**Kick-off: slot-loading CD drive mechanism for a car radio**

Our car-radio customer needs a single-disc drive that its line can screw into the radio as one unit. The driver pushes a disc part way into the slot. The drive takes it in, plays it, and hands it back on command. We plan 500,000 a year. It is a volume product, so cost comes before refinement.

**Fits and connections**
- Discs: 120 mm compact discs to IEC 60908, read from 23 to 58 mm radius.
- Room in the radio: 155 mm wide, 140 mm deep, 43 mm high, including anything that moves.
- The radio's brackets take four screws a side, in 2.25 mm holes 7.5 mm below the top face and 12.5, 52.5, 72.5 and 108.5 mm from the front.
- The radio supplies 9 V, at most 2 A, and sends commands over a flat cable.

**Targets**
- Mass: 550 g or less without a disc.
- Load, ready to spin: within 4 s. Eject: within 3 s, with at least 60 mm of disc outside the mechanism and still held.
- Somebody who holds or pulls back a moving disc meets no more than 5 N and breaks nothing.
- A second disc cannot be pushed in during play.
- Nothing hard may slide over the recorded area.
- It plays through 1 G of vibration from 10 to 200 Hz on any axis.
- It works from -20 to +70 °C, unsealed, in a dashboard.

**How we build**
We make small audio mechanisms from pressed sheet and moulded plastics. Assembly is by hand on a line with no station for setting or shimming, so parts must go together right as they come. Motors and optical heads must be catalogue items.

The designer's answer:

**Moving a 120 mm disc through a shallow box**

The disc leaves 35 mm of the width and 20 mm of the depth for everything beside it, so most of the machinery has to lie above and below it. I draw the unit lying on its cover, with heights counted from the deck plate's outer face. The disc plays with its data side 13 mm below that face.

To draw the disc in I compare two belts at its edges with one rubber roller across the slot. The belts would have to spread from almost nothing to 120 mm as the disc passes, on moving arms, and then let go of it. A cross roller only has to tip away. It sits 14.1 mm from its pivot and pinches the disc against a fixed guide. A spring pulls with about 3.7 N on a 10.5 mm arm, so the nip is 3.7 × 10.5 / 14.1 = 2.8 N.

The roller's two silicone sleeves grow from 7.7 mm in the middle to 8.5 mm at the ends, and the guide falls away 0.4 mm towards its middle. Contact therefore stays at the disc's edge. The side guides stand 121.6 mm apart.

A hand may hold the disc, so the roller is driven through a dry spring clutch that slips at about 11 N mm. At the 4.25 mm radius of the sleeve's thick end that is 2.6 N.

**One motor for feeding, clamping and shutting the slot**

A second motor for the clamp would cost more than a few mouldings. The loading motor drives two spur stages and a worm: 28/10 × 18/12 × 21 = 88.2 to 1. The worm wheel turns on the roller arm's pivot and reaches the roller through an idler on the arm. The idler makes tooth force and feed force nearly cancel about the pivot, so the nip hardly changes with direction.

Near the end of its way in, the disc pushes a lever, and the lever pushes a rack into a pinion on the worm wheel. After 2.5 mm of free travel the rack takes a cam slider along for 11 mm. One ramp swings the roller 25° away from the disc. The other lets down the clamp arm. The roller's shaft also tips a steel shutter, whose finger crosses the slot.

The slider has to stay there with no current. The worm's lead angle is atan(1.57 / (π × 5)) = 5.7°. Greased at a friction of 0.1, its friction angle is about 6.1°. That margin is too thin to rely on, and the drag that the motor and two gear stages add isn't known. The hold must be tested under vibration; if the slider creeps, the worm must be thicker, which flattens its lead.

A spring arm alone could press the clamper on the disc, but it would rub at up to 580 rpm. I use a ring magnet in the turntable and a steel keeper in the clamper, with a 0.35 mm gap. I estimate 1.6 N of pull. If the deck's resonance raises 1 G to about 3.3 G, a 16 g disc and 2 g of clamper need 0.018 × 9.81 × 3.3 = 0.6 N. The standard allows discs of 1.5 mm, which widen the gap to 0.65 mm; the pull there has still to be worked out. In play the arm stands 0.5 mm clear of the clamper.

**A pickup on the diagonal**

The traverse base reaches 76.5 mm from the spindle. I need 62.5 mm in front of the spindle, so even at the brief's limit there are 140 - 62.5 = 77.5 mm behind it, or 75 mm inside cover and float. Sideways, half of 155 mm leaves the same. At 42° it runs into a corner and fits.

A rack feed with the same motor and spur stages, and a 12-tooth pinion of module 0.4, would move the pickup 3.2 mm per motor turn. An M3 × 0.5 lead screw moves it 0.5 / 4.67 = 0.107 mm, so I take the screw. Play must vanish without setting: a spring wedges the acetal nut on a slanted cheek, and a steel leaf pushes the screw endways. The pickup runs on two 2.5 mm ground rods.

**Floating all of it**

I could fix the loader and float only the spindle and pickup. That needs a lock for loading and clearance between the two halves. Instead the deck plate carries everything, board included, and floats in the cover on four silicone bellows. There is no lock. Steel sleeves inside the bellows take the screws' force, so tightening cannot crush the rubber.

**Making it at half a million a year**

- Deck plate: 1 mm galvanised steel, pressed with 3 mm pockets for stiffness, then pierced. Extruded collars lengthen the M2 threads. It also has seven small lances that carry nothing.
- Cover (1 mm), roller arm, clamp arm and shutter (0.8 mm): progressive dies, with bend radii of one thickness.
- Frame, traverse base and turntable: moulded in PBT with 30% glass. The pickup base is PPS with 40% glass, its main bushes reamed in line. Slides form most cross holes, and the walls carry 0.6° of draft.
- Gears and cams: moulded acetal, with polyamide for the idlers and rack so that unlike plastics run together. The worm is brass.
- Pins: cold headed. A shoulder sets each pin's running play when it is pressed home.
- Bought: motors, optical head, switches, magnet, flat leads, E-clips and screws.

The main board is to carry the servo processor, a sound buffer and the motor driver with its output stages.

**Order of assembly**

The traverse, roller arm, drive shaft and clamp arm are built at the bench. Dampers, feed motor and loader frame go on the deck plate first, then the loading motor and its gears. Rack and slider follow, placed at their rear stop, then the roller arm and drive shaft. Shutter, sensor board and guide come next, then the traverse and clamp arm. The main board goes on the other side. Last come cover, sleeves and corner screws.

**Check against the brief**

- Room: met. The cover and flanges measure 138 × 125 × 37 mm. Floating adds about 1.5 mm in height, and the deck's swing makes the width about 140 mm.
- Brackets: met. Each side has four 2.25 mm holes, 7.5 mm below the top face and 12.5, 52.5, 72.5 and 108.5 mm from the front. The inside gap is only 1.5 mm, and a long screw would use up the deck's room, so the radio needs short ones. Their length is still to be agreed with its maker.
- Mass: met by calculation, 480 g.
- Reading range: met, 22.5 to 58.5 mm between stops. The home switch acts at about 23.5 mm, so the firmware must let the pickup run on past it to 23 mm.
- Eject time: to be tested. The disc moves 83.6 mm. At 6,000 rpm the roller feeds about 47 mm/s, which gives 1.8 s, plus 0.45 s for the rack. I estimate 2.6 s in the cold.
- Loading time: to be tested, estimated at 2.7 s.
- Ejected disc: met, 81 mm stands out and the roller still grips.
- Held disc: to be tested. I expect 3 to 4 N when it is pulled out. A weaker clutch would feel better but lose feed force. The clutch must also slip before the rubber skids, which needs a rubber friction of about 0.9.
- Second disc: to be tested. The shutter's finger stops a centred disc about 13 mm inside the front. There it already overlaps the playing disc by about 10 mm, with some 2 mm between them, so a tilted disc could rub. It stands on one side only, so an off-centre push and the force that it bears must be tried on a sample. If a disc gets past, the shutter needs a second finger; if one rubs, the finger must stand nearer the middle and further forward.
- Recorded area: to be tested. On its way in the disc is held only at the nip and passes 1.1 mm from the turntable's cone, which a tilt of about 1.6° would use up. In play the roller clears the disc by 1.6 mm, or about 1.0 mm with the play taken up.
- Vibration, upright: to be tested. At an estimated 52 Hz and a loss factor of 0.3, the swing is 3.3 × 9.81 / (2π × 52)² = 0.3 mm, in about 1.4 mm of room.
- Vibration, sideways: to be tested. The bellows meets its sleeve after 1.05 mm and knocks. In silicone of 20 Shore A it would carry the deck at about 19 Hz, where the same sum gives 2.3 mm. Longer travel or oil damping needs larger mounts than these corners hold, and the sound buffer covers single knocks but runs dry if they go on. So the bellows are of 45 Shore A, which I estimate to be 2.8 times as stiff. That gives 19 × √2.8 = 32 Hz and a swing of 3.3 × 9.81 / (2π × 32)² = 0.8 mm. A batch 5 Shore softer would swing about 1.0 mm, which leaves under 0.1 mm for all other tolerances, so the hardness needs a closer limit or the sleeve must be thinner. The harder bellows pass on more of the faster vibration: sideways they shield the deck only above about 45 Hz, the softer ones from about 27 Hz. Whether the pickup still tracks has to be tested on all axes.
- Temperature: to be tested. At 70 °C I estimate that the loading motor gives 2.2 N mm and needs 1.2. If the grease's friction rises from 0.1 to 0.15, about half of that margin is gone.
- Dust and damp: to be tested, above all on the lens, the dry clutch and the bare steel springs.
- Supply: to be tested, estimated at 1.5 A with all motors stalled. The output stages would overheat if that lasted. The longest move may take 4 s, so the firmware, which isn't in the model yet, must switch off any motor that hasn't finished its move, or brought the disc to speed, after 5 s. Whether the output stages bear a stall for that long is part of the test.
- Flat cable: missed so far. Its socket belongs to the main board's layout, which is not settled here and needs the cable's ways and pitch from the radio's maker. The model doesn't have this socket.
- No setting on the line: to be tested. Shoulders and springs deal with the play, but the optical head is glued into a moulded seat, and nothing adjusts its squareness to the disc. The parts' tolerances must be summed against the tilt that the head allows.
- Catalogue items: not shown. Motors and optical head are drawn to sizes and ratings, and each needs a maker's part number before release.
- Cost: not costed.

design.py (build123d, millimetres) builds the pieces and their assembly, and ends with product, the parts list, where each made piece names the folder of its shop programs. Its other words: bodies: what moves as one, the first standing still; joins: how the copies of a body hold; joints: a tree, each at 0 in the pose drawn; flexible: thin and springy; stops: copies that meet at the end of a range; loops: pins that close a linkage; couples: gears, screws, belts and cables; followers: pushed along until they touch; springs: their two ends; cables: drawn only; order: each copy with the way it comes from, and how far; show: about six seconds of the product at work; along: threaded on before the wire is fixed; prop: only held or worked on; planet: wheels on a carrier; pushed: stays until it is moved on; part_of: the larger machine; yearly: how many are made in a year; spec: the ratings, loads, sizes and flows of such a product; turn: leaves its place by turning. Part 1 of 3:

FILE: design.py
"""Slot-loading car CD mechanism, lying on its cover. Heights are given from the deck plate's outer face; the slot faces -y."""
from functools import cache
from math import acos, asin, atan2, copysign, cos, degrees, dist, pi, radians, sin, sqrt, tan

from build123d import *


# ---- General
DRAFT, RUN = 0.6, 0.15  # mould draft; running play
PILOT, FORM_HOLE, CLEAR = 1.7, 1.8, 2.3  # holes for M2 screws: forming a thread in plastics, and in steel (DIN 7500-2); passing through
ROD_PLAY = 0.12  # play of a shaft in a moulded bearing
PRESS, SEAT = 0.02, 0.015  # interference in plain and in glass-filled plastics; the crests of a fine straight knurl stand 0.02 a side higher
DECK_T, COVER_T, SHEET_T = 1, 1, 0.8  # deck plate, cover, arms. Bends have a radius of one thickness
BOARD_Z, BOARD_T = 4.5, 1.2  # the main board's underside; thickness of the boards
HEIGHT = 26.5  # deck plate above the floor
DISC_D, DISC_T, DISC_HOLE = 120, 1.2, 15  # compact disc, IEC 60908
SPINDLE_X, DIAGONAL = 2.5, 42  # the pickup runs out from the spindle at this angle
PLAY_Z, LIFT, OVERRUN = -13, 3, 1  # the playing disc's data face; its way off the cone; room at the stops
SLOPE = 0.6  # the disc comes in rising by this angle
MEETING = (LIFT / sin(radians(SLOPE)), PLAY_Z)  # y, z at which its way in and its playing plane cross
label_z = lambda y: PLAY_Z - DISC_T - LIFT + y * tan(radians(SLOPE))  # its label side on the way in
PIN_D, PIN_HOLE, PIN_HEAD, PIN_HEAD_T = 2, 1.5, 4, 0.6  # a pin is pressed home to its shoulder, which sets the play of what runs on it
SHORT_PIN, GUIDE_PIN, LONG_PIN = (1.3, 2.7), (4.1, 3), (6.1, 2.3)  # lengths of journal and knurled tip
CLIP_GROOVE, CLIP_D, CLIP_T, GROOVE_W = 2.3, 6, 0.6, 0.65  # E-clip DIN 6799


def polar(r, angle, at=(0, 0)):
    return at[0] + r * cos(radians(angle)), at[1] + r * sin(radians(angle))


def bearing_of(a, b):
    return degrees(atan2(b[1] - a[1], b[0] - a[0]))


def diagonal(u, v, *rest):
    """From u along the pickup's way and v across it, to x and y."""
    return *polar(v, DIAGONAL + 90, polar(u, DIAGONAL, (SPINDLE_X, 0))), *rest


def across(x, y, *rest):
    """From x and y to u and v."""
    return *polar(y, 90 - DIAGONAL, polar(x - SPINDLE_X, -DIAGONAL)), *rest


def box(x0, x1, y0, y1, r=0):
    return [(x0, y0, r), (x1, y0, r), (x1, y1, r), (x0, y1, r)]


def mirrored(points):
    return [(-x, *rest) for x, *rest in points[::-1]]


# ---- Deck plate. A third number in an outline rounds that corner
HALF_W, FRONT_Y, POCKET, LEDGE, BLEND = 67.3, -55.7, 3, 1.5, 2.2
CORNERS = [(-62.5, -48.6), (62.5, -48.6), (-61.7, 51.7), (61.7, 51.7)]
SIDE_EDGE, FRONT_EDGE = HALF_W - 2.1, FRONT_Y + 2.1  # where the flanges begin
FRONT_CORNER = [(58.7, FRONT_EDGE), (58.7, -56.6), (65, -56.6, 1.2), (65.3, -53, 1), (68.5, -49.6, 1), (68.5, -42.4), (SIDE_EDGE, -42.4)]
EAR, EAR_PIT = [(64, 58.3, 1), (62, 58.4, 0.6), (60.7, 61.1, 2.2), (57.9, 61.1, 3)], (59.2, 58.2)  # a rear ear, from the corner to its sloping side; the middle of its half-shear
DECK = [*FRONT_CORNER, (SIDE_EDGE, 47.8), (66.4, 49.4, 2), (66.4, 54.4, 2), (65.6, 57.3, 1), *EAR, (54.3, 58.2, 2), (50.8, 58.2), (50.2, 59.3), (44.3, 59.3), (38, 54.7, 0.6), (33, 59.3), (9, 59), (9, 58.2), (-3, 58.2), (-3, 59),
        (-46.8, 59), (-47.6, 56.1), (-53.6, 56.1), (-53.6, 57.7), *mirrored(EAR), (-66, 57.3, 1), (-67.6, 51, 3), (-67.3, 42.4), (-SIDE_EDGE, 42.4), *mirrored(FRONT_CORNER)]
LEFT_FLANGE = [(-41.2, 5), (-23, 5), (-15, 8.5), (31, 8.5), (36.5, 10.5), (41.2, 10.5)]  # its upper edge: y, z
RIGHT_FLANGE = [(-41.2, 4), (-33, 4), (-33, 8.5), (31, 8.5), (36.5, 10.5), (46.8, 10.5)]
FLANGE_RELIEF = box(28.5, 44.6, -2, 2, 0.5)  # through the right flange's root
FRONT_FLANGE = [(-57.5, 4.5), (-44, 4.5), (-43, 6), (57.5, 6)]  # x, z
SCREW_NOOK = [(55.3, -52.8, 4.5), (57.5, -46, 3), (62.8, -43.5, 4.5)]
POCKETS = [[*mirrored(SCREW_NOOK), (-23.8, -52.8, 10), (-23.8, -7, 5), (-62.8, -7, 6)],
           [(-12, -20, 5), (-12, -52.8, 8), (7, -52.8, 8), (7, -20, 5)],
           [(20.8, -52.8, 9), *SCREW_NOOK, (62.8, -8, 9), (30, -8, 5), (20.8, -25, 5)],
           [(39.5, -5, 5), (62.8, 16.5, 5), (62.8, 28.5, 2), (64.2, 31, 4.5), (64.2, 45, 5), (48.4, 54.3, 8), (40.5, 54.3, 4.5), (37.5, 52.6, 2), (34, 56, 4.5), (28.7, 56, 5), (-10.5, 20.7, 5), (-10.5, 9.6, 5), (5, -5, 5)],
           [(-42.8, 54.4, 5), (-48.5, 46.6, 3), (-62.8, 39.3, 6), (-62.8, 8, 4.5), (-14.8, 54.4, 4.3)]]
TERRACE = [(13.2, 33.7, 4), (-8.8, 53.4, 10), (-20, 55, 6), (-30, 50, 4), (-56, 24, 4), (-65, 15.5, 3.5), (-44, -4.3, 4), (-36, -4.3, 4), (-24, 4, 4), (-8, 4, 4)]
MOTOR_POCKET = [diagonal(*p) for p in [(25.5, 27.8, 5), (24.9, 48.6, 5.5), (-35.5, 48.6, 4), (-35.5, 33, 4), (-8, 25.5, 3), (-7.6, 34.6, 2.6), (-1.9, 34.6, 2.6), (-0.9, 27.8, 3)]]
ROUND_POCKET = box(-19.2, -8.2, 6.8, 17.8, 5.4)
EMBOSSES = [(box(-65, -55, -32.5, -21.5, 4.9), 0, 0.8), ([(-61.3, 39, 1), (-57, 41, 1), (-59.6, 48.5, 0.9)], 0, 0.6), ([(-57.5, 50.5, 0.9), (-51, 42, 1), (-44.5, 46.5, 1)], 0, 0.6)]
PEGS = [(-21.3, 19.9, LEDGE), (58.7, 11.2, 0), (62.4, 7.2, 0), (56.3, -0.4, 0), (60.1, -4.9, 0)]
CLIP_X, SPARE_X = 34.5, 44.3
KEYHOLE_SIDE = [(0.5, -45.7), (1, -46.3), (2.3, -46.3), (2.3, -43.3), (1, -40), (1, -36.8)]  # from the nib at its wide end
KEYHOLE = KEYHOLE_SIDE + mirrored(KEYHOLE_SIDE)
WINDOW_R, LANCE_R, SHEAR_GAP = 0.45, 1.3, 0.08  # corners of windows; bends of lances, at their middle plane; cutting clearance
FEED_FACE, FEED_MOTOR, MOTOR_BOSS, MOTOR_SCREW = 3, (38, -2), 4, 5  # u of the tab that carries the feed motor; v, z of its shaft; its boss, and its screws from the shaft
FRAME_TAB, TAB_BEND = (-13.6, 31.9), 1.9  # u, v of the tab that locates the loader frame; from a hanging tab's root to its outer face
HANGING = [(TAB_BEND - DECK_T / 2, 0), (TAB_BEND - DECK_T / 2, -2)]
LANCES = [  # root, its level, direction, width, and the run and rise of the middle plane
    (diagonal(FEED_FACE - TAB_BEND, 37), POCKET, DIAGONAL, 11.2, HANGING), (diagonal(FRAME_TAB[0], FRAME_TAB[1] - TAB_BEND), POCKET, DIAGONAL + 90, 2, HANGING),
    ((-58.6, 27.8), POCKET, 0, 4, [(0.6, 0), (3.2, 1.3), (4.3, 1.3)]), ((-63.1, 11.4), 0, -90, 3, [(0.6, 0), (1.8, 1.2), (4.6, 1.2), (5.8, 0), (6.4, 0)]),
    *((diagonal(*root), 0, DIAGONAL, 2.6, [(0.6, 0), (1.8, -1.2), (6.2, -1.2)]) for root in [(34.8, -39.3), (44.6, -32.1)]),
    (diagonal(28.6, -33), 0, DIAGONAL, 2.6, [(0.8, 0), (2, -1.6), (2.8, -1.6)]), (diagonal(39.2, 17.5), POCKET, DIAGONAL - 90, 1.5, [(0.8, 0), (2.2, -2), (3, -2)]),
    (diagonal(-1.2, 44.5), POCKET, DIAGONAL, 1.6, [(0.6, 0), (1.6, 1), (2.8, 1)])]
TAB_LEGS = [[(30.6, 0.7), (45.4, 0.7), (45.4, -4.2), (42.6, -4.2), (42, -6.5), (34, -6.5), (33.9, -4.8), (30.6, -3.3)],  # v, z
            box(-2.4, 2.4, 0.9, -2.3)]
CLIP_SCREW, CLIP_WEB, CLIP_LEG = (-51, 53.1), 2, (0.8, 1.8)  # the wire clip hides the tip of a frame screw; half the web that its two legs grip; their section
HOLDER_WINDOW = (-55.4, -49.6, -25, -14.4)
WINDOWS = [*([diagonal(*p) for p in window] for window in [
    [(21.3, 45.8), (23.6, 42.4), (23.6, 33.8), (21.3, 30.2), (1.1, 30.2), (1.1, 42.6), (-1.2, 42.6), (-1.2, 46.5), (7.4, 46.5), (8.1, 45.6)],  # feed motor
    [(-15.6, 37.3), (-10, 37.3), (-10, 36.4), (-11.6, 36.4), (-11.6, 35), (-10.2, 35), (-10.2, 30), (-17, 30), (-17, 34.8), (-15.6, 34.8)],
    box(2.8, 6.8, 50, 51.4), box(36.2, 40.6, -21.8, -3.5), box(28.6, 32.4, -35.3, -30.7), box(50, 54.2, -33.4, -30.8), box(40, 44.6, -40.6, -38), box(37.3, 41.1, 13.5, 17.5)]),
    [(-37.4, 50.2), (-32.7, 50.7), (-32.7, 52.2), (-29.4, 52.3), (-29.1, 48.4), (-30.2, 46.8), (-32, 45.9), (-37.4, 45.4)], [(-52.6, 39.8), (-48.9, 41.8), (-48.2, 40.6), (-49.8, 37.2), (-51.9, 36.8)],
    [(-8.2, 14.4), (-4.7, 17), (-4.3, 18.4), (-3.1, 19.3), (-1.7, 19.3), (-1, 18.8), (3, 19.5), (6.6, 18.8), (7.6, 16), (6, 14.4)],  # at the board's neck
    box(-55, -52, 25.8, 29.8), box(50.9, 53.1, 54.5, 56.7), box(-4.8, 0.2, -37.8, -32), box(*HOLDER_WINDOW), *([(x + dx, y) for dx, y in KEYHOLE] for x in (CLIP_X, SPARE_X)),
    *(box(CLIP_SCREW[0] + s * CLIP_WEB, CLIP_SCREW[0] + s * (CLIP_WEB + 1.4), CLIP_SCREW[1] - 1.15, CLIP_SCREW[1] + 1.15) for s in (-1, 1))]
FRAME_SCREWS, BASE_SCREWS = [(-42, -25), (42, -25)], [(20, -13.8), (-14.5, -9.5), (47.7, 56.4)]
BOARD_SCREWS = [(-46.8, -19.2), (10.6, 23.5)]
COLLAR_D, COLLAR_H, POST_D = 2.7, 0.7, 5.2  # collars, extruded from the metal of their holes, lengthen the M2 threads; the mouldings' posts sit over them
DECK_COLLARS = [(*p, z - DECK_T) for places, z in [(BASE_SCREWS + [CLIP_SCREW], 0), (FRAME_SCREWS + BOARD_SCREWS[:1], POCKET), (BOARD_SCREWS[1:], BOARD_Z)] for p in places]
DAMPER_HOLE, WIRE_HOLE, GROMMET_HOLE = 6.8, (13.5, -15), 4
DECK_HOLES = [(-52.5, -38.2, 6.2), (51.2, -38.2, 6.2), (-57, 37.8, 2), (6.2, 24.6, 5), (SPINDLE_X, 0, 26), (*WIRE_HOLE, GROMMET_HOLE),
              *((*p, DAMPER_HOLE) for p in CORNERS), *((*p, FORM_HOLE) for *p, _ in DECK_COLLARS)]
MOTOR_HOLES = [(polar(MOTOR_SCREW, a, FEED_MOTOR), CLEAR) for a in (0, 180)]  # in the tab, beside a slot that the boss slides up
MOTOR_SLOT = (FEED_MOTOR, polar(6, -90, FEED_MOTOR), MOTOR_BOSS + 0.1)

# ---- Main board
BOARD = [(-54.3, -33.4, 1.5), (46.8, -33.4, 1.5), (46.8, -7.5, 1.5), (14.8, 25.8, 3), (8.6, 25.8, 3), (-2.5, 14.4, 1), (-25.3, 14.4, 1), (-54.3, -12.6, 1.5)]
BOARD_HOLES = [(-49.6, -30.2, 3.8), (4.3, 16.9, 4)]
TAB_X, TAB_Y, TAB_W, TAB_SLOT = -49.7, -19.3, 10.4, (12, 1.6)
LEAD_W, LEAD_T = 9.6, 0.3  # the flat lead that the tab backs, with its stiffener
WIRE_PADS = [polar(3.95 * k, 43, (-48.5, -9.6)) for k in range(6)]  # loading motor, feed motor, home switch
LEAD_PADS = [(-52.3, TAB_Y + 2.45 * k) for k in (1.5, 0.5, -0.5, -1.5)]  # lamps; inner sensor; ground; outer sensor and end switch
SOCKET_U, SOCKET_V, SOCKET_WAYS, FLEX_Z, FLEX_T = 23, -12, 17, 6.8, 0.07  # the flex is stiffened where the socket grips it
FLEX = [(22, -21), (29.5, -21), (33, -19.6, 3), (37, -17, 3), (70, -17), (70, -8), (37.5, -8, 2), (32.5, -4.2, 3), (29.5, -3), (22, -3)]
FLEX_TAIL, FLEX_LANE = (33.5, POCKET - DECK_T - FLEX_T / 2), (-14, -6.5)  # u, z at which its loop begins, and v between which this rolls, at R 2.1
FLEX_LOOP = 15  # how far the loop reaches inward; it rolls out by half the pickup's way
LABEL = box(-21.9, -11.9, -31.3, -24.4, 1)

# ---- Cover and suspension
COVER_W, COVER_FRONT, COVER_REAR, COVER_TAB_Z, LIP, COVER_WINDOW = 69, -57, 62.5, -4.6, 6, 44
FLOAT = 1.5  # the deck's room in the cover, each way
DAMPER_D, DAMPER_TOP, DAMPER_WALL, DAMPER_SQUEEZE = 8, 2.8, 0.55, 0.3
SLEEVE_D, SLEEVE_BORE, SLEEVE_RIM, SLEEVE_TOP, SLEEVE_SEAT = 3.6, 2.2, 9, DAMPER_TOP + 1.3, DAMPER_TOP + 0.7
BRACKET_HOLES = [(y, -19) for y in (-50, -10, 10, 46)]  # y, z

# ---- Motors and their two-stage gear trains
MOTOR_D, MOTOR_FLATS, MOTOR_L, MOTOR_CAP, MOTOR_SHAFT, MOTOR_WALL = 15.5, 12, 18.2, 1.7, 1.5, 2.4
SPINDLE_D, SPINDLE_L, SPINDLE_SCREW, TERMINAL_R, TERMINAL_ANGLE = 24.4, 11.3, 8.5, 7.7, 57
MODULE, BACKLASH, GEAR_W, HUB_L = 0.4, 0.06, 2, 1.8
PINION_Z, IDLER_Z, SHAFT_GEAR_Z, DRIVE_GEAR_Z, IDLER_L = 12, 28, 24, 18, 5.9
FIRST_STAGE, FEED_STAGE, LOAD_STAGE = (MODULE * (PINION_Z + z) / 2 + BACKLASH for z in (IDLER_Z, SHAFT_GEAR_Z, DRIVE_GEAR_Z))
LOAD_PINION_Z, LOAD_PINION_SHIFT = 10, 0.2  # the loading motor's pinion
LOAD_FIRST_STAGE = MODULE * ((LOAD_PINION_Z + IDLER_Z) / 2 + LOAD_PINION_SHIFT)

# ---- Traverse, in u and v
BASE_Z, BASE_T, BASE_WALL = -8.2, 1.5, FEED_FACE  # the floor's upper face; the inner wall's face toward the pickup
FEED_IDLER = polar(FIRST_STAGE, 211, FEED_MOTOR)
SCREW_V, SCREW_Z = polar(FEED_STAGE, 173, FEED_IDLER)
ROD_V, ROD_Z, ROD_D, ROD_END, SCREW_END = 15, -4.9, 2.5, 64, 55.6
LENS, LENS_IN, LENS_OUT, SCREW_D, SCREW_LEAD = 35, 22.5, 58.5, 3, 0.5  # radius of the lens as drawn, and at the stops
PICKUP_Z, PICKUP_T, HEAD_L, HEAD_W, BUSH_BORE = -2.3, 1.1, 12, 18, 2.53
NUT_U, NUT_T, NUT_W, NUT_SLANT, NUT_SPRING = -12, 4, 5, 30, 5.4  # the nut's flat end, from the lens; its mean length, its width, the slant of its other end
SCREW_NOSE, LEAF_V, LEAF_END, LEAF_T, LEAF_R, LEAF_PRELOAD = SCREW_END + 0.8, 18.35, 66, 0.3, 1.8, 0.4  # a leaf presses on the lead screw's nose with 2.4 N; its root stands on edge against a stop
SWITCH, PLUNGER, SWITCH_TRAVEL, PRESSED = (5, 4, 3), 2.4, 2, 1.5  # a switch's body; its plunger's length and travel; how far it is pressed at the stop
SWITCH_SEAT, SWITCH_WINDOW = 2.95, (2.5, 1.9)  # the panel that its two barbed legs snap through
HOME_SWITCH = (LENS_IN - 3 - PLUNGER + PRESSED, -21.3, BASE_Z - BASE_T + SWITCH_SEAT)  # the switch's front and seat
BASE = [(-22, -1, 3), (-9.2, -14.5, 5), (3, -25.6, 3), (55, -25.6, 2), (64, -19), (69, -6), (70, -1), (76.5, 6.3, 1), (74.6, 12.8), (70, 17.8), (64.4, 22.8), (58, 25), (54, 29), (25.5, 29, 2), (25.5, 48.5, 2), (0.6, 48.5),
        (0.6, 13), (-12, 11, 4), (-22, 8, 3)]
TABLE_D, CONE_Z, MAGNET = 29, PLAY_Z - 1.8, (10, 4, 2.5)

# ---- Loader. Worm, rack, ramps and pins are greased; the clutch stays dry
FLOOR_Z, WALL_X, WALL_Y, GUIDE_X = -2.5, COVER_W - COVER_T - FLOAT, -42.8, 63.3  # the frame's floor; its sides and front; the right wall's inside
PIVOT, ARM_X, ARM_BACK, ROLLER_DIP, ROLLER_SWING = (-20.5, -11), 58.8, 4.3, 9, 25  # y, z; half width; back above the pivot; degrees, with overtravel for the play at pivot and slider
# The roller is geared through an idler on its arm, so that tooth force and feed force cancel about the pivot and the nip stays near 3 N both ways
WHEEL_MODULE, WHEEL_Z, ROLLER_IDLER_Z, ROLLER_GEAR_Z, IDLER_SHIFT, IDLER_DIP = 0.5, 21, 11, 13, 0.25, 7
WHEEL_STAGE, ROLLER_STAGE = (WHEEL_MODULE * ((ROLLER_IDLER_Z + z) / 2 + IDLER_SHIFT) for z in (WHEEL_Z, ROLLER_GEAR_Z))
ROLLER_IDLER = polar(WHEEL_STAGE, 180 + ROLLER_DIP + IDLER_DIP, PIVOT)
ROLLER = polar(ROLLER_STAGE, 180 + ROLLER_DIP - degrees(asin(WHEEL_STAGE / ROLLER_STAGE * sin(radians(IDLER_DIP)))), ROLLER_IDLER)
RACK_MODULE, RACK_PINION_Z, RACK_SHIFT, WORM_D = 0.7, 12, 0.3, 5
ROLLER_D, SLEEVE_L, SLEEVE_GAP, SLEEVE_THIN, SLEEVE_THICK, BUSH_D = 3, 55.4, 3, 7.7, 8.5, 4.4
CLUTCH_X, CLUTCH_GEAR, CLUTCH_WASHER, CLUTCH_L = -63.4, 2.6, (6, 3.2, 0.5), 2.75  # the roller shaft's head; gear, washer (ISO 7092) and spring, which press on it
SHAFT_X, SHAFT_Z, SHAFT_D = -62.5, PIVOT[1] - (WHEEL_MODULE * WHEEL_Z + WORM_D) / 2, 2
WORM_LEAD, WORM_L, WORM_HUB, WORM_HUB_D, WORM_PRESS = pi * WHEEL_MODULE, 6.4, 2.8, 3.6, 0.02  # the ground shaft is this much over the worm's reamed bore
LOAD_Y = 41  # the loading motor's face
LOAD_IDLER = polar(LOAD_STAGE, 40, (SHAFT_X, SHAFT_Z))  # x, z
LOAD_MOTOR = polar(LOAD_FIRST_STAGE, 3, LOAD_IDLER)
RACK_X, SLIDER_X, BAR_T, BAR_TOP, SLOT_Z, GUIDE_PINS = -60.3, -58.3, 1.8, -4.5, -7.2, (0.5, 18)
STROKE, LOST, RETURN_PLAY = 11, 2.5, 0.2  # the slider's stroke; the rack's way before it takes the slider along, and its spare way back
LEAD_IN, DWELL = LOST + RETURN_PLAY, 1.6  # the stroke before and after both ramps: on eject the disc is off the cone before the lever touches it
FIRST_TOOTH, RACK_TEETH, RACK_END, RACK_PIN_Y = 1.6, 6, 31.6, 23
CAM_Y, CAM_BLOCK, LUG_Y, LUG_X = 13, (11.5, 25), -7.5, -51
LEVER, FINGER_D, LEVER_Z, LEVER_T, LEVER_HUB = (-31, 40), 3, -2.7, 1.5, 5.7
FINGER = polar((DISC_D + FINGER_D) / 2, 116, (SPINDLE_X, 0))
STOP_D, POSTS_END = 3.6, -17.1
STOPS = [polar((DISC_D + STOP_D) / 2, a, (SPINDLE_X, OVERRUN)) for a in (130, 60)]
HINGE, HINGE_POSTS, CLAMP_OPEN, CLAMP_Z = (53, -14.35), (-40, 53), 5.6, -17.85  # y, z; the posts' right faces; degrees; the closed arm's inner face
CLAMP_SPRING, ROLLER_PEG = (-52.8, 31.4), (-35, -46.5)
SLIDER_ANCHOR, SLIDER_EYE = (-40.5, 21), (LUG_X - 2, -4.6)  # where the slider's spring hooks: x, y; x, z

COIL, COIL_R, COIL_WIRE, COIL_PITCH, COIL_TURNS = (-37.5, 47, -0.1), 3, 0.5, 0.55, 2  # the lever's torsion spring, from where its lowest turn begins
FIXED_LEG, FIXED_HEADING, HOOK_L, COIL_PRELOAD = 9, -22, 3.6, 20  # its short leg; the long leg's hook; degrees
GUIDE_Z, GUIDE_T, GUIDE_VEE, GUIDE_SCREW, GUIDE_TENON = label_z(-39), 1.9, 0.4, (-63.5, WALL_Y + 2), (-40, -29)

SHUTTER, SHUTTER_XS, SHUTTER_BACK = (-46.5, -7.9), (-26.5, SPINDLE_X + SHEET_T / 2), 4.6  # its axis: y, z; its ears' outer faces; its back above the axis
SHUTTER_OPEN, SHUTTER_SWING = degrees(atan2(SHUTTER[1] - ROLLER[1], ROLLER[0] - SHUTTER[0])), 27.5
EAR_GAP = (SHORT_PIN[0] - SHEET_T) / 2
END_SWITCH = (-52.85, LUG_Y - STROKE - PLUNGER + PRESSED, -1.5)
SENSOR_Y, SENSOR_Z, SENSOR_XS, SENSOR_SCREWS = -49, -9, (SPINDLE_X + 15, SPINDLE_X + 49), (27, 42)
FRAME = [(-56.5, -53, 2), (56.5, -53, 2), (56.5, WALL_Y, 1), (WALL_X, WALL_Y), (WALL_X, -18), (58, -18), (57, -19), (-27, -19, 3), (-27, -8.5, 3), (-40, -8.5, 3), (-40, 2, 4), diagonal(-22, 23, 4), diagonal(-9, 23, 3),
         diagonal(-9, 48.5, 2), (-22, 43.5, 3), (-22, 56.4, 2), (-56.3, 56.4, 1), (-56.3, 46, 1), (-WALL_X, 46, 1), (-WALL_X, WALL_Y), (-56.5, WALL_Y, 1)]


# ---- Drawing aids
def outline(points, r=0):
    """A face through points (x, y) or (x, y, radius); r rounds the others."""
    shape = Face(Wire.make_polygon([p[:2] for p in points]))
    for x, y, *own in points:
        if radius := own[0] if own and own[0] else r:
            shape = shape.fillet_2d(radius, [shape.vertices().sort_by_distance((x, y, 0))[0]])
    return shape if shape.normal_at().Z > 0 else -shape


def circle(d, at=(0, 0)):
    return Face(Wire.make_circle(d / 2, Plane((*at, 0))))


def slot(a, b, w):
    return (Pos((a[0] + b[0]) / 2, (a[1] + b[1]) / 2) * Rot(Z=bearing_of(a, b))) * outline(box(-(dist(a, b) + w) / 2, (dist(a, b) + w) / 2, -w / 2, w / 2, w / 2 - 0.02))


def prism(shape, z0, z1, draft=0, plane=Plane.XY):
    """A face or an outline, drawn out from z0 to z1 over the plane, narrowing by draft degrees."""
    start = Plane.XY.offset(z0)
    body = Solid.extrude((shape if isinstance(shape, Face) else outline(shape)).moved(start.location), (0, 0, z1 - z0))
    if draft:
        body = body.draft([f for f in body.faces() if abs(f.normal_at().Z) < 0.1], start, draft * copysign(1, z1 - z0))
    return body.moved(plane.location)


def pad(*feature, **more):
    add(prism(*feature, **more))


def pocket(*feature, **more):
    add(prism(*feature, **more), mode=Mode.SUBTRACT)


def strip(points, t, r):
    """The section of sheet t thick along a line whose corners are rounded by r, cut square at both ends."""
    with BuildLine() as line:
        FilletPolyline(points, radius=r)
    left, right = (Face(line.wire().offset_2d(t / 2, side=side)) for side in (Side.LEFT, Side.RIGHT))
    return (left + (right if left.normal_at().dot(right.normal_at()) > 0 else -right)).face()


def turned(profile):
    """Revolves an outline (r, z) about z."""
    add(Solid.revolve(outline(profile).moved(Plane.XZ.location), 360, Axis.Z))


def teeth(count, module=MODULE, shift=0):
    """Involute teeth of 20 degrees, the first on +x."""
    r, rise, pressure = module * count / 2, lambda a: tan(a) - a, radians(20)
    half = lambda rho: degrees((pi / 2 + 2 * shift * tan(pressure) - BACKLASH / module) / count + rise(pressure) - rise(acos(min(r * cos(pressure) / rho, 1))))
    root, tip, step, edges = r + (shift - 1.25) * module, r + (shift + 1) * module, 360 / count, []
    for a in (k * step for k in range(count)):
        up, down = ([polar(rho, a + side * half(rho)) for rho in (root, r, tip)[::-side]] for side in (-1, 1))
        edges += [Edge.make_three_point_arc(*up), Edge.make_line(up[-1], down[0]), Edge.make_three_point_arc(*down), Edge.make_line(down[-1], polar(root, a + step - half(root)))]
    return Face(Wire(edges))


def meshed(angle, count, at, other_count, other_at):
    """The angle at which the other gear meshes with one that stands at this angle."""
    line = bearing_of(at, other_at)
    return line + 180 + (180 - (angle - line) * count) / other_count


ALLOWANCE = pi / 2 * 1.38  # flat length of a right-angle bend, in thicknesses
SETBACK, COVER_SETBACK = ((2 - ALLOWANCE / 2) * t for t in (SHEET_T, COVER_T))  # from a flange's outer face back to its bend line


def folded(flat, holes, bends):
    """Sheet on z = 0, folded up by right angles. A flange lies to the left of its bend line."""
    sheet = prism(outline(flat), 0, SHEET_T).cut(*(prism(circle(d, at), -1, 2) for *at, d in holes))
    return fold(sheet, bends)


def fold(sheet, bends, t=SHEET_T):
    flat = ALLOWANCE * t
    for a, b in bends:
        frame = Plane((*a, 0), x_dir=Vector(*b) - Vector(*a)).location
        zone = prism(box(0, dist(a, b), -flat / 2, flat / 2), 0, t)
        flange, base = sorted(sheet.moved(frame.inverse()).cut(zone).solids(), key=lambda s: s.volume)
        hinge = Axis((0, -flat / 2, 2 * t), (1, 0, 0))
        sheet = base.fuse(Solid.revolve(zone.faces().sort_by(Axis.Y)[0], 90, hinge), flange.moved(Pos(0, -flat)).rotate(hinge, 90)).moved(frame)
    return sheet


# ---- Sheet pieces
@cache
def relief(depth):
    """All that lies under the deck plate's outer face (depth 0) or under its inner face (depth DECK_T)."""
    def raised(points, z0, z1):
        foot = outline(points)
        return prism(Face(foot.outer_wire().offset_2d(-depth * tan(pi / 8))) if depth else foot, z0 - depth, z1 - depth, 45)

    def crowned(*size):
        return (body := raised(*size)).fillet(BLEND - depth, body.faces().sort_by(Axis.Z)[-1].edges())

    def blended(body, z):
        slopes = [f for f in body.faces() if f.geom_type in (GeomType.PLANE, GeomType.CONE) and abs(f.normal_at().Z - 0.707) < 0.01]
        return body.fillet(BLEND - DECK_T + depth, [e for f in slopes for e in f.edges() if all(abs((e @ k).Z - z + depth) < 1e-4 for k in (0, 0.5))])

    slab = prism(box(-80, 80, -70, 70), -depth, -12)
    deep = blended(slab.fuse(*(crowned(p, 0, POCKET) for p in POCKETS)).solid(), 0)
    shallow = blended(blended(slab.fuse(crowned(TERRACE, 0, LEDGE), *(crowned(p, LEDGE, POCKET) for p in (MOTOR_POCKET, ROUND_POCKET))).solid(), 0), LEDGE)
    boss = [raised(box(x - 3.9, x + 3.9, y - 3.9, y + 3.9, 3.88), POCKET, BOARD_Z) for x, y in BOARD_SCREWS[1:]]
    pegs = [prism(circle(1.5, at), z - depth, z - depth + 0.3) for *at, z in PEGS]
    pits = [prism(circle(3, (s * EAR_PIT[0], EAR_PIT[1])), -depth - 0.35, 1) for s in (-1, 1)]
    return deep.fuse(shallow).fuse(*boss, *pegs, *(prism(p, z - depth, z + h - depth, 45) for p, z, h in EMBOSSES)).cut(*pits).solid()


TRAVERSE = Pos(SPINDLE_X, 0) * Rot(Z=DIAGONAL)
TAB_FACES = [Plane(TRAVERSE * face.location) for face in (Plane.YZ.offset(FEED_FACE), Plane((*FRAME_TAB, 0), (-1, 0, 0), (0, 1, 0)))]  # the hanging tabs' outer faces


def lances(gap=SHEAR_GAP):
    """Each tongue, and the ground that it stands over, with the tool's gap round it. The first two hang down, and widen into legs."""
    out = []
    for root, level, angle, width, line in LANCES:
        place, section = Pos(*root, level - DECK_T / 2) * Rot(Z=angle), strip([(0, 0), *line], DECK_T, LANCE_R)
        ground = prism(box(0, section.bounding_box().max.X + gap, -width / 2 - gap, width / 2 + gap), -20, 20)
        out.append([prism(section, -width / 2, width / 2, plane=Plane.XZ).moved(place), ground.moved(place)])
    for pair, leg, face in zip(out, TAB_LEGS, TAB_FACES):
        pair[0] += prism(outline(leg, 0.3), 0, -DECK_T, plane=face)
        pair[1] += prism(box(leg[0][0] - gap, leg[1][0] + gap, -20, 20), gap, -DECK_T - gap, plane=face)
    out[0][0] -= prism(slot(*MOTOR_SLOT), 0, -DECK_T, plane=TAB_FACES[0])
    return out


FLANGES = [(RIGHT_FLANGE, Plane.YZ.offset(HALF_W)), (mirrored(LEFT_FLANGE), Plane((-HALF_W, 0, 0), (0, -1, 0), (-1, 0, 0))), (FRONT_FLANGE, Plane.XZ.offset(-FRONT_Y))]  # upper edge, outer face


def along_flange(section, edge, plane, beyond=0):
    """A section (outward, z) drawn along a flange."""
    return prism(section, beyond - edge[0][0], -beyond - edge[-1][0], plane=Plane(plane.origin, plane.z_dir, -plane.x_dir))


bend_section = lambda depth: [(-4, depth - DECK_T), (-depth, depth - DECK_T, 2 * DECK_T - depth), (-depth, 14), (-4, 14)]


def make_deck_plate():
    with BuildPart() as plate:
        add(relief(0) - relief(DECK_T))
        add(prism(outline(DECK, 0.35), -5, 10), mode=Mode.INTERSECT)
        for edge, plane in FLANGES:
            outside, inside = (along_flange(bend_section(depth), edge, plane) for depth in (0, DECK_T))
            add((outside - inside) & prism([(edge[0][0], -2), *((*p, 0.3) for p in edge), (edge[-1][0], -2)], 1, -2.15, plane=plane))
        add([prism(circle(COLLAR_D, at), z, z - COLLAR_H) for *at, z in DECK_COLLARS])
        add([prism(outline(w, WINDOW_R), -2, 6) for w in WINDOWS] + [prism(circle(d, at), -3, 6) for *at, d in DECK_HOLES], mode=Mode.SUBTRACT)
        pocket(FLANGE_RELIEF, SIDE_EDGE, HALF_W + 1, plane=Plane.YZ)
        tongues, grounds = zip(*lances())
        add(grounds, mode=Mode.SUBTRACT)
        add(tongues)
        for at, d in MOTOR_HOLES:
            pocket(circle(d, at), 0, -DECK_T, plane=TAB_FACES[0])
    return plate.part


WALL_LINE = COVER_W - COVER_SETBACK  # bend lines in the cover's flat
TAB_LINE = WALL_LINE + HEIGHT + COVER_TAB_Z - 2 * COVER_SETBACK
cover_flat = lambda x: TAB_LINE - COVER_SETBACK + COVER_W - abs(x)
wall_flat = lambda z: WALL_LINE - COVER_SETBACK + HEIGHT + z
COVER_TABS = [(-57, -44.3), (43, 57.5)]
LIP_FLAT = COVER_REAR - 2 * COVER_SETBACK + LIP  # both lips stand outside the playing disc
COVER_SIDE = [(60, -LIP_FLAT, 1), (60, COVER_FRONT, 0.5), (cover_flat(58), COVER_FRONT, 2), (cover_flat(58), WALL_Y - FLOAT, 2), (wall_flat(-8), WALL_Y - FLOAT, 0.5), (wall_flat(-8), 43, 0.5), (cover_flat(65), 43, 1), (cover_flat(58.1), 48, 2),
              (cover_flat(58.1), 57.5, 2), (61.5, 57.5, 0.5), (61.5, 59.5, 0.5), (60, 59.5, 0.5), (60, LIP_FLAT, 1)]
COVER = COVER_SIDE + mirrored(COVER_SIDE)
COVER_HOLES = [(SPINDLE_X, 0, COVER_WINDOW), *((s * wall_flat(z), y, 2.25) for y, z in BRACKET_HOLES for s in (-1, 1))]
COVER_COLLARS, COVER_COLLAR_H = [(copysign(cover_flat(x), x), y) for x, y in CORNERS], 0.8
COVER_BENDS = [*(((s * TAB_LINE, a), (s * TAB_LINE, b))[::-s] for a, b in COVER_TABS for s in (-1, 1)), *(((-s * 60, s * (COVER_REAR - COVER_SETBACK)), (s * 60, s * (COVER_REAR - COVER_SETBACK))) for s in (-1, 1)),
               *(((s * WALL_LINE, COVER_FRONT), (s * WALL_LINE, 57.5))[::-s] for s in (-1, 1))]


def make_cover():
    with BuildPart() as cover:
        pad(COVER, 0, COVER_T)
        add([prism(circle(2 + COVER_T, at), 0, COVER_T + COVER_COLLAR_H) for at in COVER_COLLARS])
        add([prism(circle(d, at), -1, 3) for *at, d in COVER_HOLES + [(*p, 2) for p in COVER_COLLARS]], mode=Mode.SUBTRACT)
        add(fold(cover.part.solid(), COVER_BENDS, COVER_T), mode=Mode.REPLACE)
    return cover.part


# The roller arm's flat is seen from the disc, about the pivot: its y points to the slot
SIDE_LINE = ARM_X - SETBACK
side_flat = lambda below: SIDE_LINE - SETBACK + ARM_BACK + below
IDLER_FLAT, ROLLER_FLAT = ((side_flat(PIVOT[1] - z), PIVOT[0] - y) for y, z in (ROLLER_IDLER, ROLLER))
ARM_FRONT, ARM_REAR, EAR_REAR = 5.5, -1.2, -2.7
ARM_SIDE = [(side_flat(2.6), EAR_REAR, 2), (ROLLER_FLAT[0] + 3.1, ROLLER_FLAT[1] - 2, 3), (ROLLER_FLAT[0] + 3.1, ROLLER_FLAT[1] + 3.5, 3),
            (ROLLER_FLAT[0] - 3.8, ROLLER_FLAT[1] + 3.5, 3), (ROLLER_FLAT[0] - 3.8, ARM_FRONT, 0.5)]
HOOK_X, HOOK_Y, HOOK_Z, CAM_FINGER = ROLLER_PEG[0] - SPINDLE_X, 3.4, 10.5, (6.4, 8)  # the spring's hook and the cam's finger lie behind the pivot
hook_flat = lambda z: 2 * SETBACK - HOOK_Y - z + ARM_BACK - SHEET_T
ROLLER_ARM = [*ARM_SIDE, *mirrored(ARM_SIDE), (-55.4, EAR_REAR, 0.5), (-55.4, EAR_REAR - 1.4, 0.5), (-ARM_X, -CAM_FINGER[0], 0.5), (SLIDER_X - SPINDLE_X, -CAM_FINGER[0], 0.4), (SLIDER_X - SPINDLE_X, -CAM_FINGER[1], 0.4),
              (-53, -CAM_FINGER[1], 2), (-44, ARM_REAR, 2), (HOOK_X - 2.5, ARM_REAR, 0.4), (HOOK_X - 2.5, hook_flat(HOOK_Z + 1.7), 1), (HOOK_X + 2.5, hook_flat(HOOK_Z + 1.7), 1), (HOOK_X + 2.5, ARM_REAR, 0.4),
              (50, ARM_REAR, 1), (53, EAR_REAR, 1)]
ROLLER_ARM_HOLES = [(HOOK_X, hook_flat(HOOK_Z), 1.2), (-IDLER_FLAT[0], IDLER_FLAT[1], PIN_HOLE + 0.05), *((s * x, y, d) for s in (-1, 1) for x, y, d in [(side_flat(0), 0, SHAFT_D + 0.1), (*ROLLER_FLAT, BUSH_D + 0.05)])]
ROLLER_ARM_BENDS = [((s * SIDE_LINE, EAR_REAR), (s * SIDE_LINE, ARM_FRONT))[::-s] for s in (-1, 1)]
HOOK_BEND = ((HOOK_X + 2.5, SETBACK - HOOK_Y), (HOOK_X - 2.5, SETBACK - HOOK_Y))
TURNED_OVER = Plane((0, 0, SHEET_T), (1, 0, 0), (0, 0, -1)).location


def make_roller_arm():
    with BuildPart() as arm:
        sheet = folded(ROLLER_ARM, ROLLER_ARM_HOLES, ROLLER_ARM_BENDS).moved(TURNED_OVER)
        add(fold(sheet, [[(x, -y) for x, y in HOOK_BEND[::-1]]]).moved(Pos(0, 0, ARM_BACK - SHEET_T)))
    return arm.part


# The shutter's flat is seen likewise. Its fork follows the roller's shaft; when the roller drops, its finger crosses the slot beside the playing disc
SHUTTER_LINES = (SHUTTER_XS[0] + SETBACK, SHUTTER_XS[1] - SETBACK)
finger_flat, fork_flat = (lambda below, x=x, s=s: x + s * (SHUTTER_BACK - SETBACK + below) for x, s in zip(SHUTTER_LINES, (-1, 1)))
SHUTTER_EDGES, FORK, FORK_END, SHUTTER_FINGER = (-3.5, 2), ROLLER_D / 2 + 0.2, -14.8, (8.4, 11, 11.2)  # the finger's inner and outer edge, and its tip below the axis
SHUTTER_FLAT = [(finger_flat(2.6), SHUTTER_EDGES[0], 2), (fork_flat(-2.9), SHUTTER_EDGES[0], 0.5), (fork_flat(-2.9), FORK_END, 0.5), (fork_flat(-FORK), FORK_END, 0.4), (fork_flat(-FORK), -10.1, 1.5), (fork_flat(FORK), -10.1, 1.5),
                (fork_flat(FORK), FORK_END, 0.4), (fork_flat(2.9), FORK_END, 0.5), (fork_flat(2.9), SHUTTER_EDGES[1] + 0.7, 2), (fork_flat(-1.6), SHUTTER_EDGES[1] + 0.7, 0.5), (fork_flat(-2.3), SHUTTER_EDGES[1], 0.5),
                (finger_flat(-2), SHUTTER_EDGES[1], 0.5), (finger_flat(0), SHUTTER_FINGER[1], 2), (finger_flat(SHUTTER_FINGER[2]), SHUTTER_FINGER[1], 0.6), (finger_flat(SHUTTER_FINGER[2]), SHUTTER_FINGER[0], 0.6),
                (finger_flat(3.4), SHUTTER_FINGER[0], 1)]
SHUTTER_HOLES = [(flat(0), 0, PIN_D + RUN) for flat in (finger_flat, fork_flat)]
SHUTTER_BENDS = [[(x, y) for y in SHUTTER_EDGES][::s] for x, s in zip(SHUTTER_LINES, (1, -1))]


def make_shutter():
    with BuildPart() as shutter:
        add(folded(SHUTTER_FLAT, SHUTTER_HOLES, SHUTTER_BENDS).moved(Pos(0, 0, SHUTTER_BACK - SHEET_T) * TURNED_OVER))
    return shutter.part


# The clamp arm, closed, with its outer face on z = 0
EAR_GAPS, EAR_W = (EAR_GAP, (GUIDE_PIN[0] - SHEET_T) / 2), 2.7  # the left ear locates the arm, the right one floats

EAR_LINES = (HINGE_POSTS[0] + EAR_GAPS[0] + SETBACK, HINGE_POSTS[1] + EAR_GAPS[1] + SHEET_T - SETBACK)
STUD_D, STUD_FLOAT = 3, 0.5  # the closed arm rests on the slider, and the clamper turns this far clear of it on all sides
EAR_HOLES = [x + s * (HINGE[1] - CLAMP_Z + SHEET_T - SETBACK) for x, s in zip(EAR_LINES, (-1, 1))]
EAR_Y = HINGE[0] - EAR_W, HINGE[0] + EAR_W

CLAMP_ARM = [(SPINDLE_X - 4, -5, 4), (SPINDLE_X + 4, -5, 4), (50, 38, 6), (50, EAR_Y[0], 1), (EAR_HOLES[1] + 2.7, EAR_Y[0], 2), (EAR_HOLES[1] + 2.7, EAR_Y[1], 2), (EAR_HOLES[0] - 2.7, EAR_Y[1], 2), (EAR_HOLES[0] - 2.7, EAR_Y[0], 2),
             (-36, EAR_Y[0], 1), (-44, 28.5, 1), (-50, 28.5, 0.5), (-50, CLAMP_SPRING[1] + 1.9, 1), (-55.5, CLAMP_SPRING[1] + 1.9, 1), (-55.5, CAM_Y + 1, 0.5), (RACK_X, CAM_Y + 1, 0.5), (RACK_X, CAM_Y - 1, 0.5), (-20, 9, 10)]
CLAMP_ARM_HOLES = [(SPINDLE_X, 0, STUD_D + 2 * STUD_FLOAT), (*CLAMP_SPRING, 1.2), (SPINDLE_X - 14, 34, 12), (SPINDLE_X + 14, 34, 12), *((x, HINGE[0], PIN_D + RUN) for x in EAR_HOLES)]
CLAMP_ARM_BENDS = [((x, EAR_Y[0]), (x, EAR_Y[1]))[::s] for x, s in zip(EAR_LINES, (1, -1))]


def make_clamp_arm():
    with BuildPart() as arm:
        add(folded(CLAMP_ARM, CLAMP_ARM_HOLES, CLAMP_ARM_BENDS))
    return arm.part


TAB_FOOT = 13  # longer than the board's slot, so that the board keeps it in
TAB_SIDE = [(TAB_FOOT / 2, 0, 0.5), (TAB_FOOT / 2, 1.4, 0.5), (TAB_W / 2, 1.4, 0.3), (TAB_W / 2, 4.5, 0.5), (2, 4.5, 0.5), (2, 6, 0.5)]
TAB = TAB_SIDE + mirrored(TAB_SIDE)


def make_board_tab():
    with BuildPart() as tab:
        pad(TAB, 0, DECK_T)
    return tab.part


# ---- Mouldings that carry the mechanism
def frame_cores():
    """The loader frame's cross holes, by the way that their cores draw out: plane, outline, depth at which the core ends."""
    left, rear, r = Plane.YZ, Plane((0, 0, 0), (1, 0, 0), (0, -1, 0)), (SHAFT_D + ROD_PLAY) / 2
    motor = [circle(MOTOR_BOSS + 0.1, LOAD_MOTOR), circle(PIN_HOLE, LOAD_IDLER), *(circle(CLEAR, polar(MOTOR_SCREW, a, LOAD_MOTOR)) for a in (90, 270))]
    bearing = [(BEARING_MOUTH, SHAFT_Z - r), (SHAFT_X + r, SHAFT_Z - r, r - 0.01), (SHAFT_X + r, SHAFT_Z + r, r - 0.01), (BEARING_MOUTH, SHAFT_Z + r)]
    return {"-X": [prism(circle(2 * r, PIVOT), -60, -120, plane=left),
                   *(prism(circle(PIN_HOLE, at), x, -120, plane=left) for at, x in [*((at, -59) for at in RACK_GUIDES), (HINGE, -38), (SHUTTER, SHUTTER_XS[0] + 1)])],
            "+X": [prism(circle(SHAFT_D - SEAT, PIVOT), 59, 120, plane=left), prism(circle(PIN_HOLE, SHUTTER), SHUTTER_XS[1] - 1, 120, plane=left),
                   prism(box(*GUIDE_TENON, GUIDE_Z - GUIDE_T - 0.1, GUIDE_Z, 0.3), 62.5, 120, plane=left)],
            "+Y": [prism(bearing, -PIVOT[0] - 4, -120, plane=rear), *(prism(hole, -LOAD_Y + 4, -120, plane=rear) for hole in motor)]}


POST_W, RACK_GUIDES = 4.2, [(y, SLOT_Z) for y in GUIDE_PINS]  # y, z of the two pins in the slots of rack and slider
LEVER_GAP = (box(-WALL_X - 1, RACK_X + 0.5, 7.5, 28.1), -DECK_T, LEVER_Z - LEVER_T - 0.4, DRAFT)  # the trigger lever's tail swings here
DRIVE_L = 60  # worm and gear are pressed flush with the drive shaft's ends at the bench; the draft of its bearing posts gives their hubs end play
DRIVE_ENDS = (PIVOT[0] - WORM_L / 2, PIVOT[0] - WORM_L / 2 + DRIVE_L)
POST_YS = (DRIVE_ENDS[0] + WORM_L + WORM_HUB + POST_W / 2, DRIVE_ENDS[1] - GEAR_W - HUB_L - POST_W / 2)  # its bearings open to the side, and a pin shuts each
BEARING_MOUTH, BEARING_TOP = SHAFT_X - 0.9, SHAFT_Z + (SHAFT_D + ROD_PLAY) / 2
RETAINERS = [(SHAFT_X - (SHAFT_D + ROD_PLAY + PIN_D) / 2, y) for y in POST_YS]
ANCHOR_Z = SLIDER_EYE[1] + SHORT_PIN[0] / 2  # the face that the slider spring's pin stands on
CLIP_SEAT, CLIP_RECESS = -4.8, (Pos(CLIP_SCREW) * Face.make_rect(6.6, 3), -DECK_T, FLOOR_Z, DRAFT)  # of the screw under the wire clip; room for its collar and the clip's barbs
RACK_PIN, RACK_PIN_D = (RACK_X + BAR_T / 2, RACK_PIN_Y), 1.7
TAIL = bearing_of(LEVER, RACK_PIN)
ELBOW, ELBOW_W = TAIL + 4, 4  # the lever's arm on its way to the slot
SPRING_HOOK = polar((ELBOW_W + COIL_WIRE) / 2, ELBOW + 90, polar(18, ELBOW, LEVER))
LONG_LEG, LONG_HEADING = sqrt(dist(SPRING_HOOK, COIL[:2]) ** 2 - COIL_R ** 2), bearing_of(SPRING_HOOK, COIL) + degrees(asin(COIL_R / dist(SPRING_HOOK, COIL[:2])))
COIL_ANGLE = 360 * COIL_TURNS + LONG_HEADING - FIXED_HEADING
SPRING_STOP = polar(FIXED_LEG - 0.8, FIXED_HEADING, polar(COIL_R + COIL_WIRE / 2 + 1, FIXED_HEADING + 90, COIL))


def make_loader_frame():
    with BuildPart() as frame:
        pad(FRAME, -DECK_T, FLOOR_Z)
        hang = lambda shape, z: pad(shape, FLOOR_Z, z, DRAFT)
        around = lambda y: (y - POST_W / 2, y + POST_W / 2)
        hang(box(-WALL_X, -64.6, WALL_Y, POST_YS[1]), -14.2)  # left wall
        hang(box(GUIDE_X, WALL_X, WALL_Y, -18), GUIDE_Z - GUIDE_T - 1.7)  # right wall, which guides the disc
        hang(box(SPINDLE_X + ARM_X + RUN, GUIDE_X + 1, *around(PIVOT[0])), -12.2)  # pivot
        hang(box(-WALL_X, -60.6, WALL_Y, WALL_Y + 4), GUIDE_Z)  # seat of the disc guide
        hang(box(-61, 2 * SPINDLE_X - GUIDE_X, WALL_Y, WALL_Y + 1.5), GUIDE_Z)  # guides the disc on the left
        for y in POST_YS:
            hang(box(-WALL_X, RACK_X - 0.1, *around(y)), BEARING_TOP - GUIDE_PIN[0] + RUN)
            pocket(box(-WALL_X - 1, BEARING_MOUTH, y - POST_W, y + POST_W), BEARING_TOP, -HEIGHT, -DRAFT)
        for y, z in RACK_GUIDES:
            hang(box(-WALL_X, RACK_X - 0.1, *around(y)), z - 2.4)
        hang(box(-60.6, -46, LOAD_Y - MOTOR_WALL, LOAD_Y), LOAD_MOTOR[1] - MOTOR_SCREW - 2.6)  # motor wall
        hang(box(-WALL_X, -59, LOAD_Y - MOTOR_WALL, LOAD_Y), -12.6)
        hang(box(HINGE_POSTS[0] - 3, HINGE_POSTS[0], HINGE[0] - 3, HINGE[0] + 3), POSTS_END)
        hang(circle(STOP_D, STOPS[0]), POSTS_END)
        hang(circle(4.4, SLIDER_ANCHOR), ANCHOR_Z)
        for x in SENSOR_SCREWS:
            hang(circle(4.4, (x, SENSOR_Y)), SENSOR_Z)
        for x, s in zip(SHUTTER_XS, (-1, 1)):
            hang(box(x + s * EAR_GAP, x + s * (EAR_GAP + 2.8), *around(SHUTTER[0])), SHUTTER[1] - 2.4)
        hang(box(SHUTTER_XS[0] + 2, SHUTTER_XS[0] + 10, SHUTTER[0] + 2.4, SHUTTER[0] + 4), SHUTTER[1] + SHUTTER_BACK + 0.35)  # backs the shutter against a second disc
        hang(box(-30, 55, -20.5, -19), -4.2)  # rib
        pad(circle(5, LEVER), -DECK_T, 0.2)
        for at, d in [(ROLLER_PEG, 2), (SPRING_STOP, 2), (COIL[:2], 2 * COIL_R - COIL_WIRE - 0.5)]:  # the deck plate keeps the springs on them
            pad(circle(d, at), -DECK_T, POCKET - DECK_T - RUN, DRAFT)
        pad(circle(2 * COIL_R + 1, COIL[:2]), -DECK_T, COIL[2] - COIL_WIRE / 2)
        pocket(circle(2.4, COIL[:2]), POCKET, -DECK_T, DRAFT)
        pocket(slot(*(swung(SPRING_HOOK, a, COIL[:2]) for a in (-5, 15)), 2), 0, FLOOR_Z)
        pocket(box(TAB_LEGS[1][0][0] - 0.1, TAB_LEGS[1][1][0] + 0.1, FLOOR_Z, 0), 0.1, -DECK_T - 0.1, plane=TAB_FACES[1])
        hang(Pos(CLIP_SCREW) * Face.make_rect(9, 5.2), CLIP_SEAT)
        pocket(*CLIP_RECESS)
        for at in FRAME_SCREWS:
            pad(circle(POST_D, at), -DECK_T, POCKET - DECK_T, DRAFT)
            pocket(circle(COLLAR_D + 0.3, at), POCKET - DECK_T, POCKET - DECK_T - COLLAR_H - 0.2)
        pocket(box(ROLLER_PEG[0] - 3.2, ROLLER_PEG[0] + 3.2, ROLLER_PEG[1] + 1.1, -11.8), 0, FLOOR_Z)
        pocket(box(*HOLDER_WINDOW), 0, FLOOR_Z)
        pocket(*LEVER_GAP)
        eyes = [polar(1.4, a, CLAMP_SPRING) for a in (0, 180)]  # for the spring's hook
        for places, d in [([LEVER, SLIDER_ANCHOR], PIN_HOLE), ([*FRAME_SCREWS, CLIP_SCREW], CLEAR), (eyes, 1.2)]:
            for at in places:
                pocket(circle(d, at), POCKET, -6)
        for at, z in [(GUIDE_SCREW, GUIDE_Z), *(((x, SENSOR_Y), SENSOR_Z) for x in SENSOR_SCREWS)]:
            pocket(circle(PILOT, at), z, z + 6)
        for at in RETAINERS:
            pocket(circle(PIN_HOLE, at), BEARING_TOP, BEARING_TOP + GUIDE_PIN[1] + 0.6)
        add([core for cores in frame_cores().values() for core in cores], mode=Mode.SUBTRACT)
    return frame.part


SPINDLE_SCREWS = [polar(SPINDLE_SCREW, TERMINAL_ANGLE - DIAGONAL + a) for a in (90, 270)]
under_switch = lambda front, angle, size: Pos(polar(-SWITCH[0] / 2, angle, front)) * Rot(Z=angle) * Face.make_rect(*size)


def base_cores():
    """The traverse base's cross holes, by the way that their cores draw out."""
    rods, screw = [circle(ROD_D - SEAT, (v, ROD_Z)) for v in (-ROD_V, ROD_V)], lambda d: circle(d + ROD_PLAY, (SCREW_V, SCREW_Z))
    return {"-X": [prism(hole, BASE_WALL + 1, -80, plane=Plane.YZ) for hole in [circle(PIN_HOLE, FEED_IDLER), *rods, screw(SHAFT_D)]],
            "+X": [*(prism(hole, ROD_END - 4, 130, plane=Plane.YZ) for hole in rods), prism(screw(SCREW_D), SCREW_END - 4, 130, plane=Plane.YZ)]}
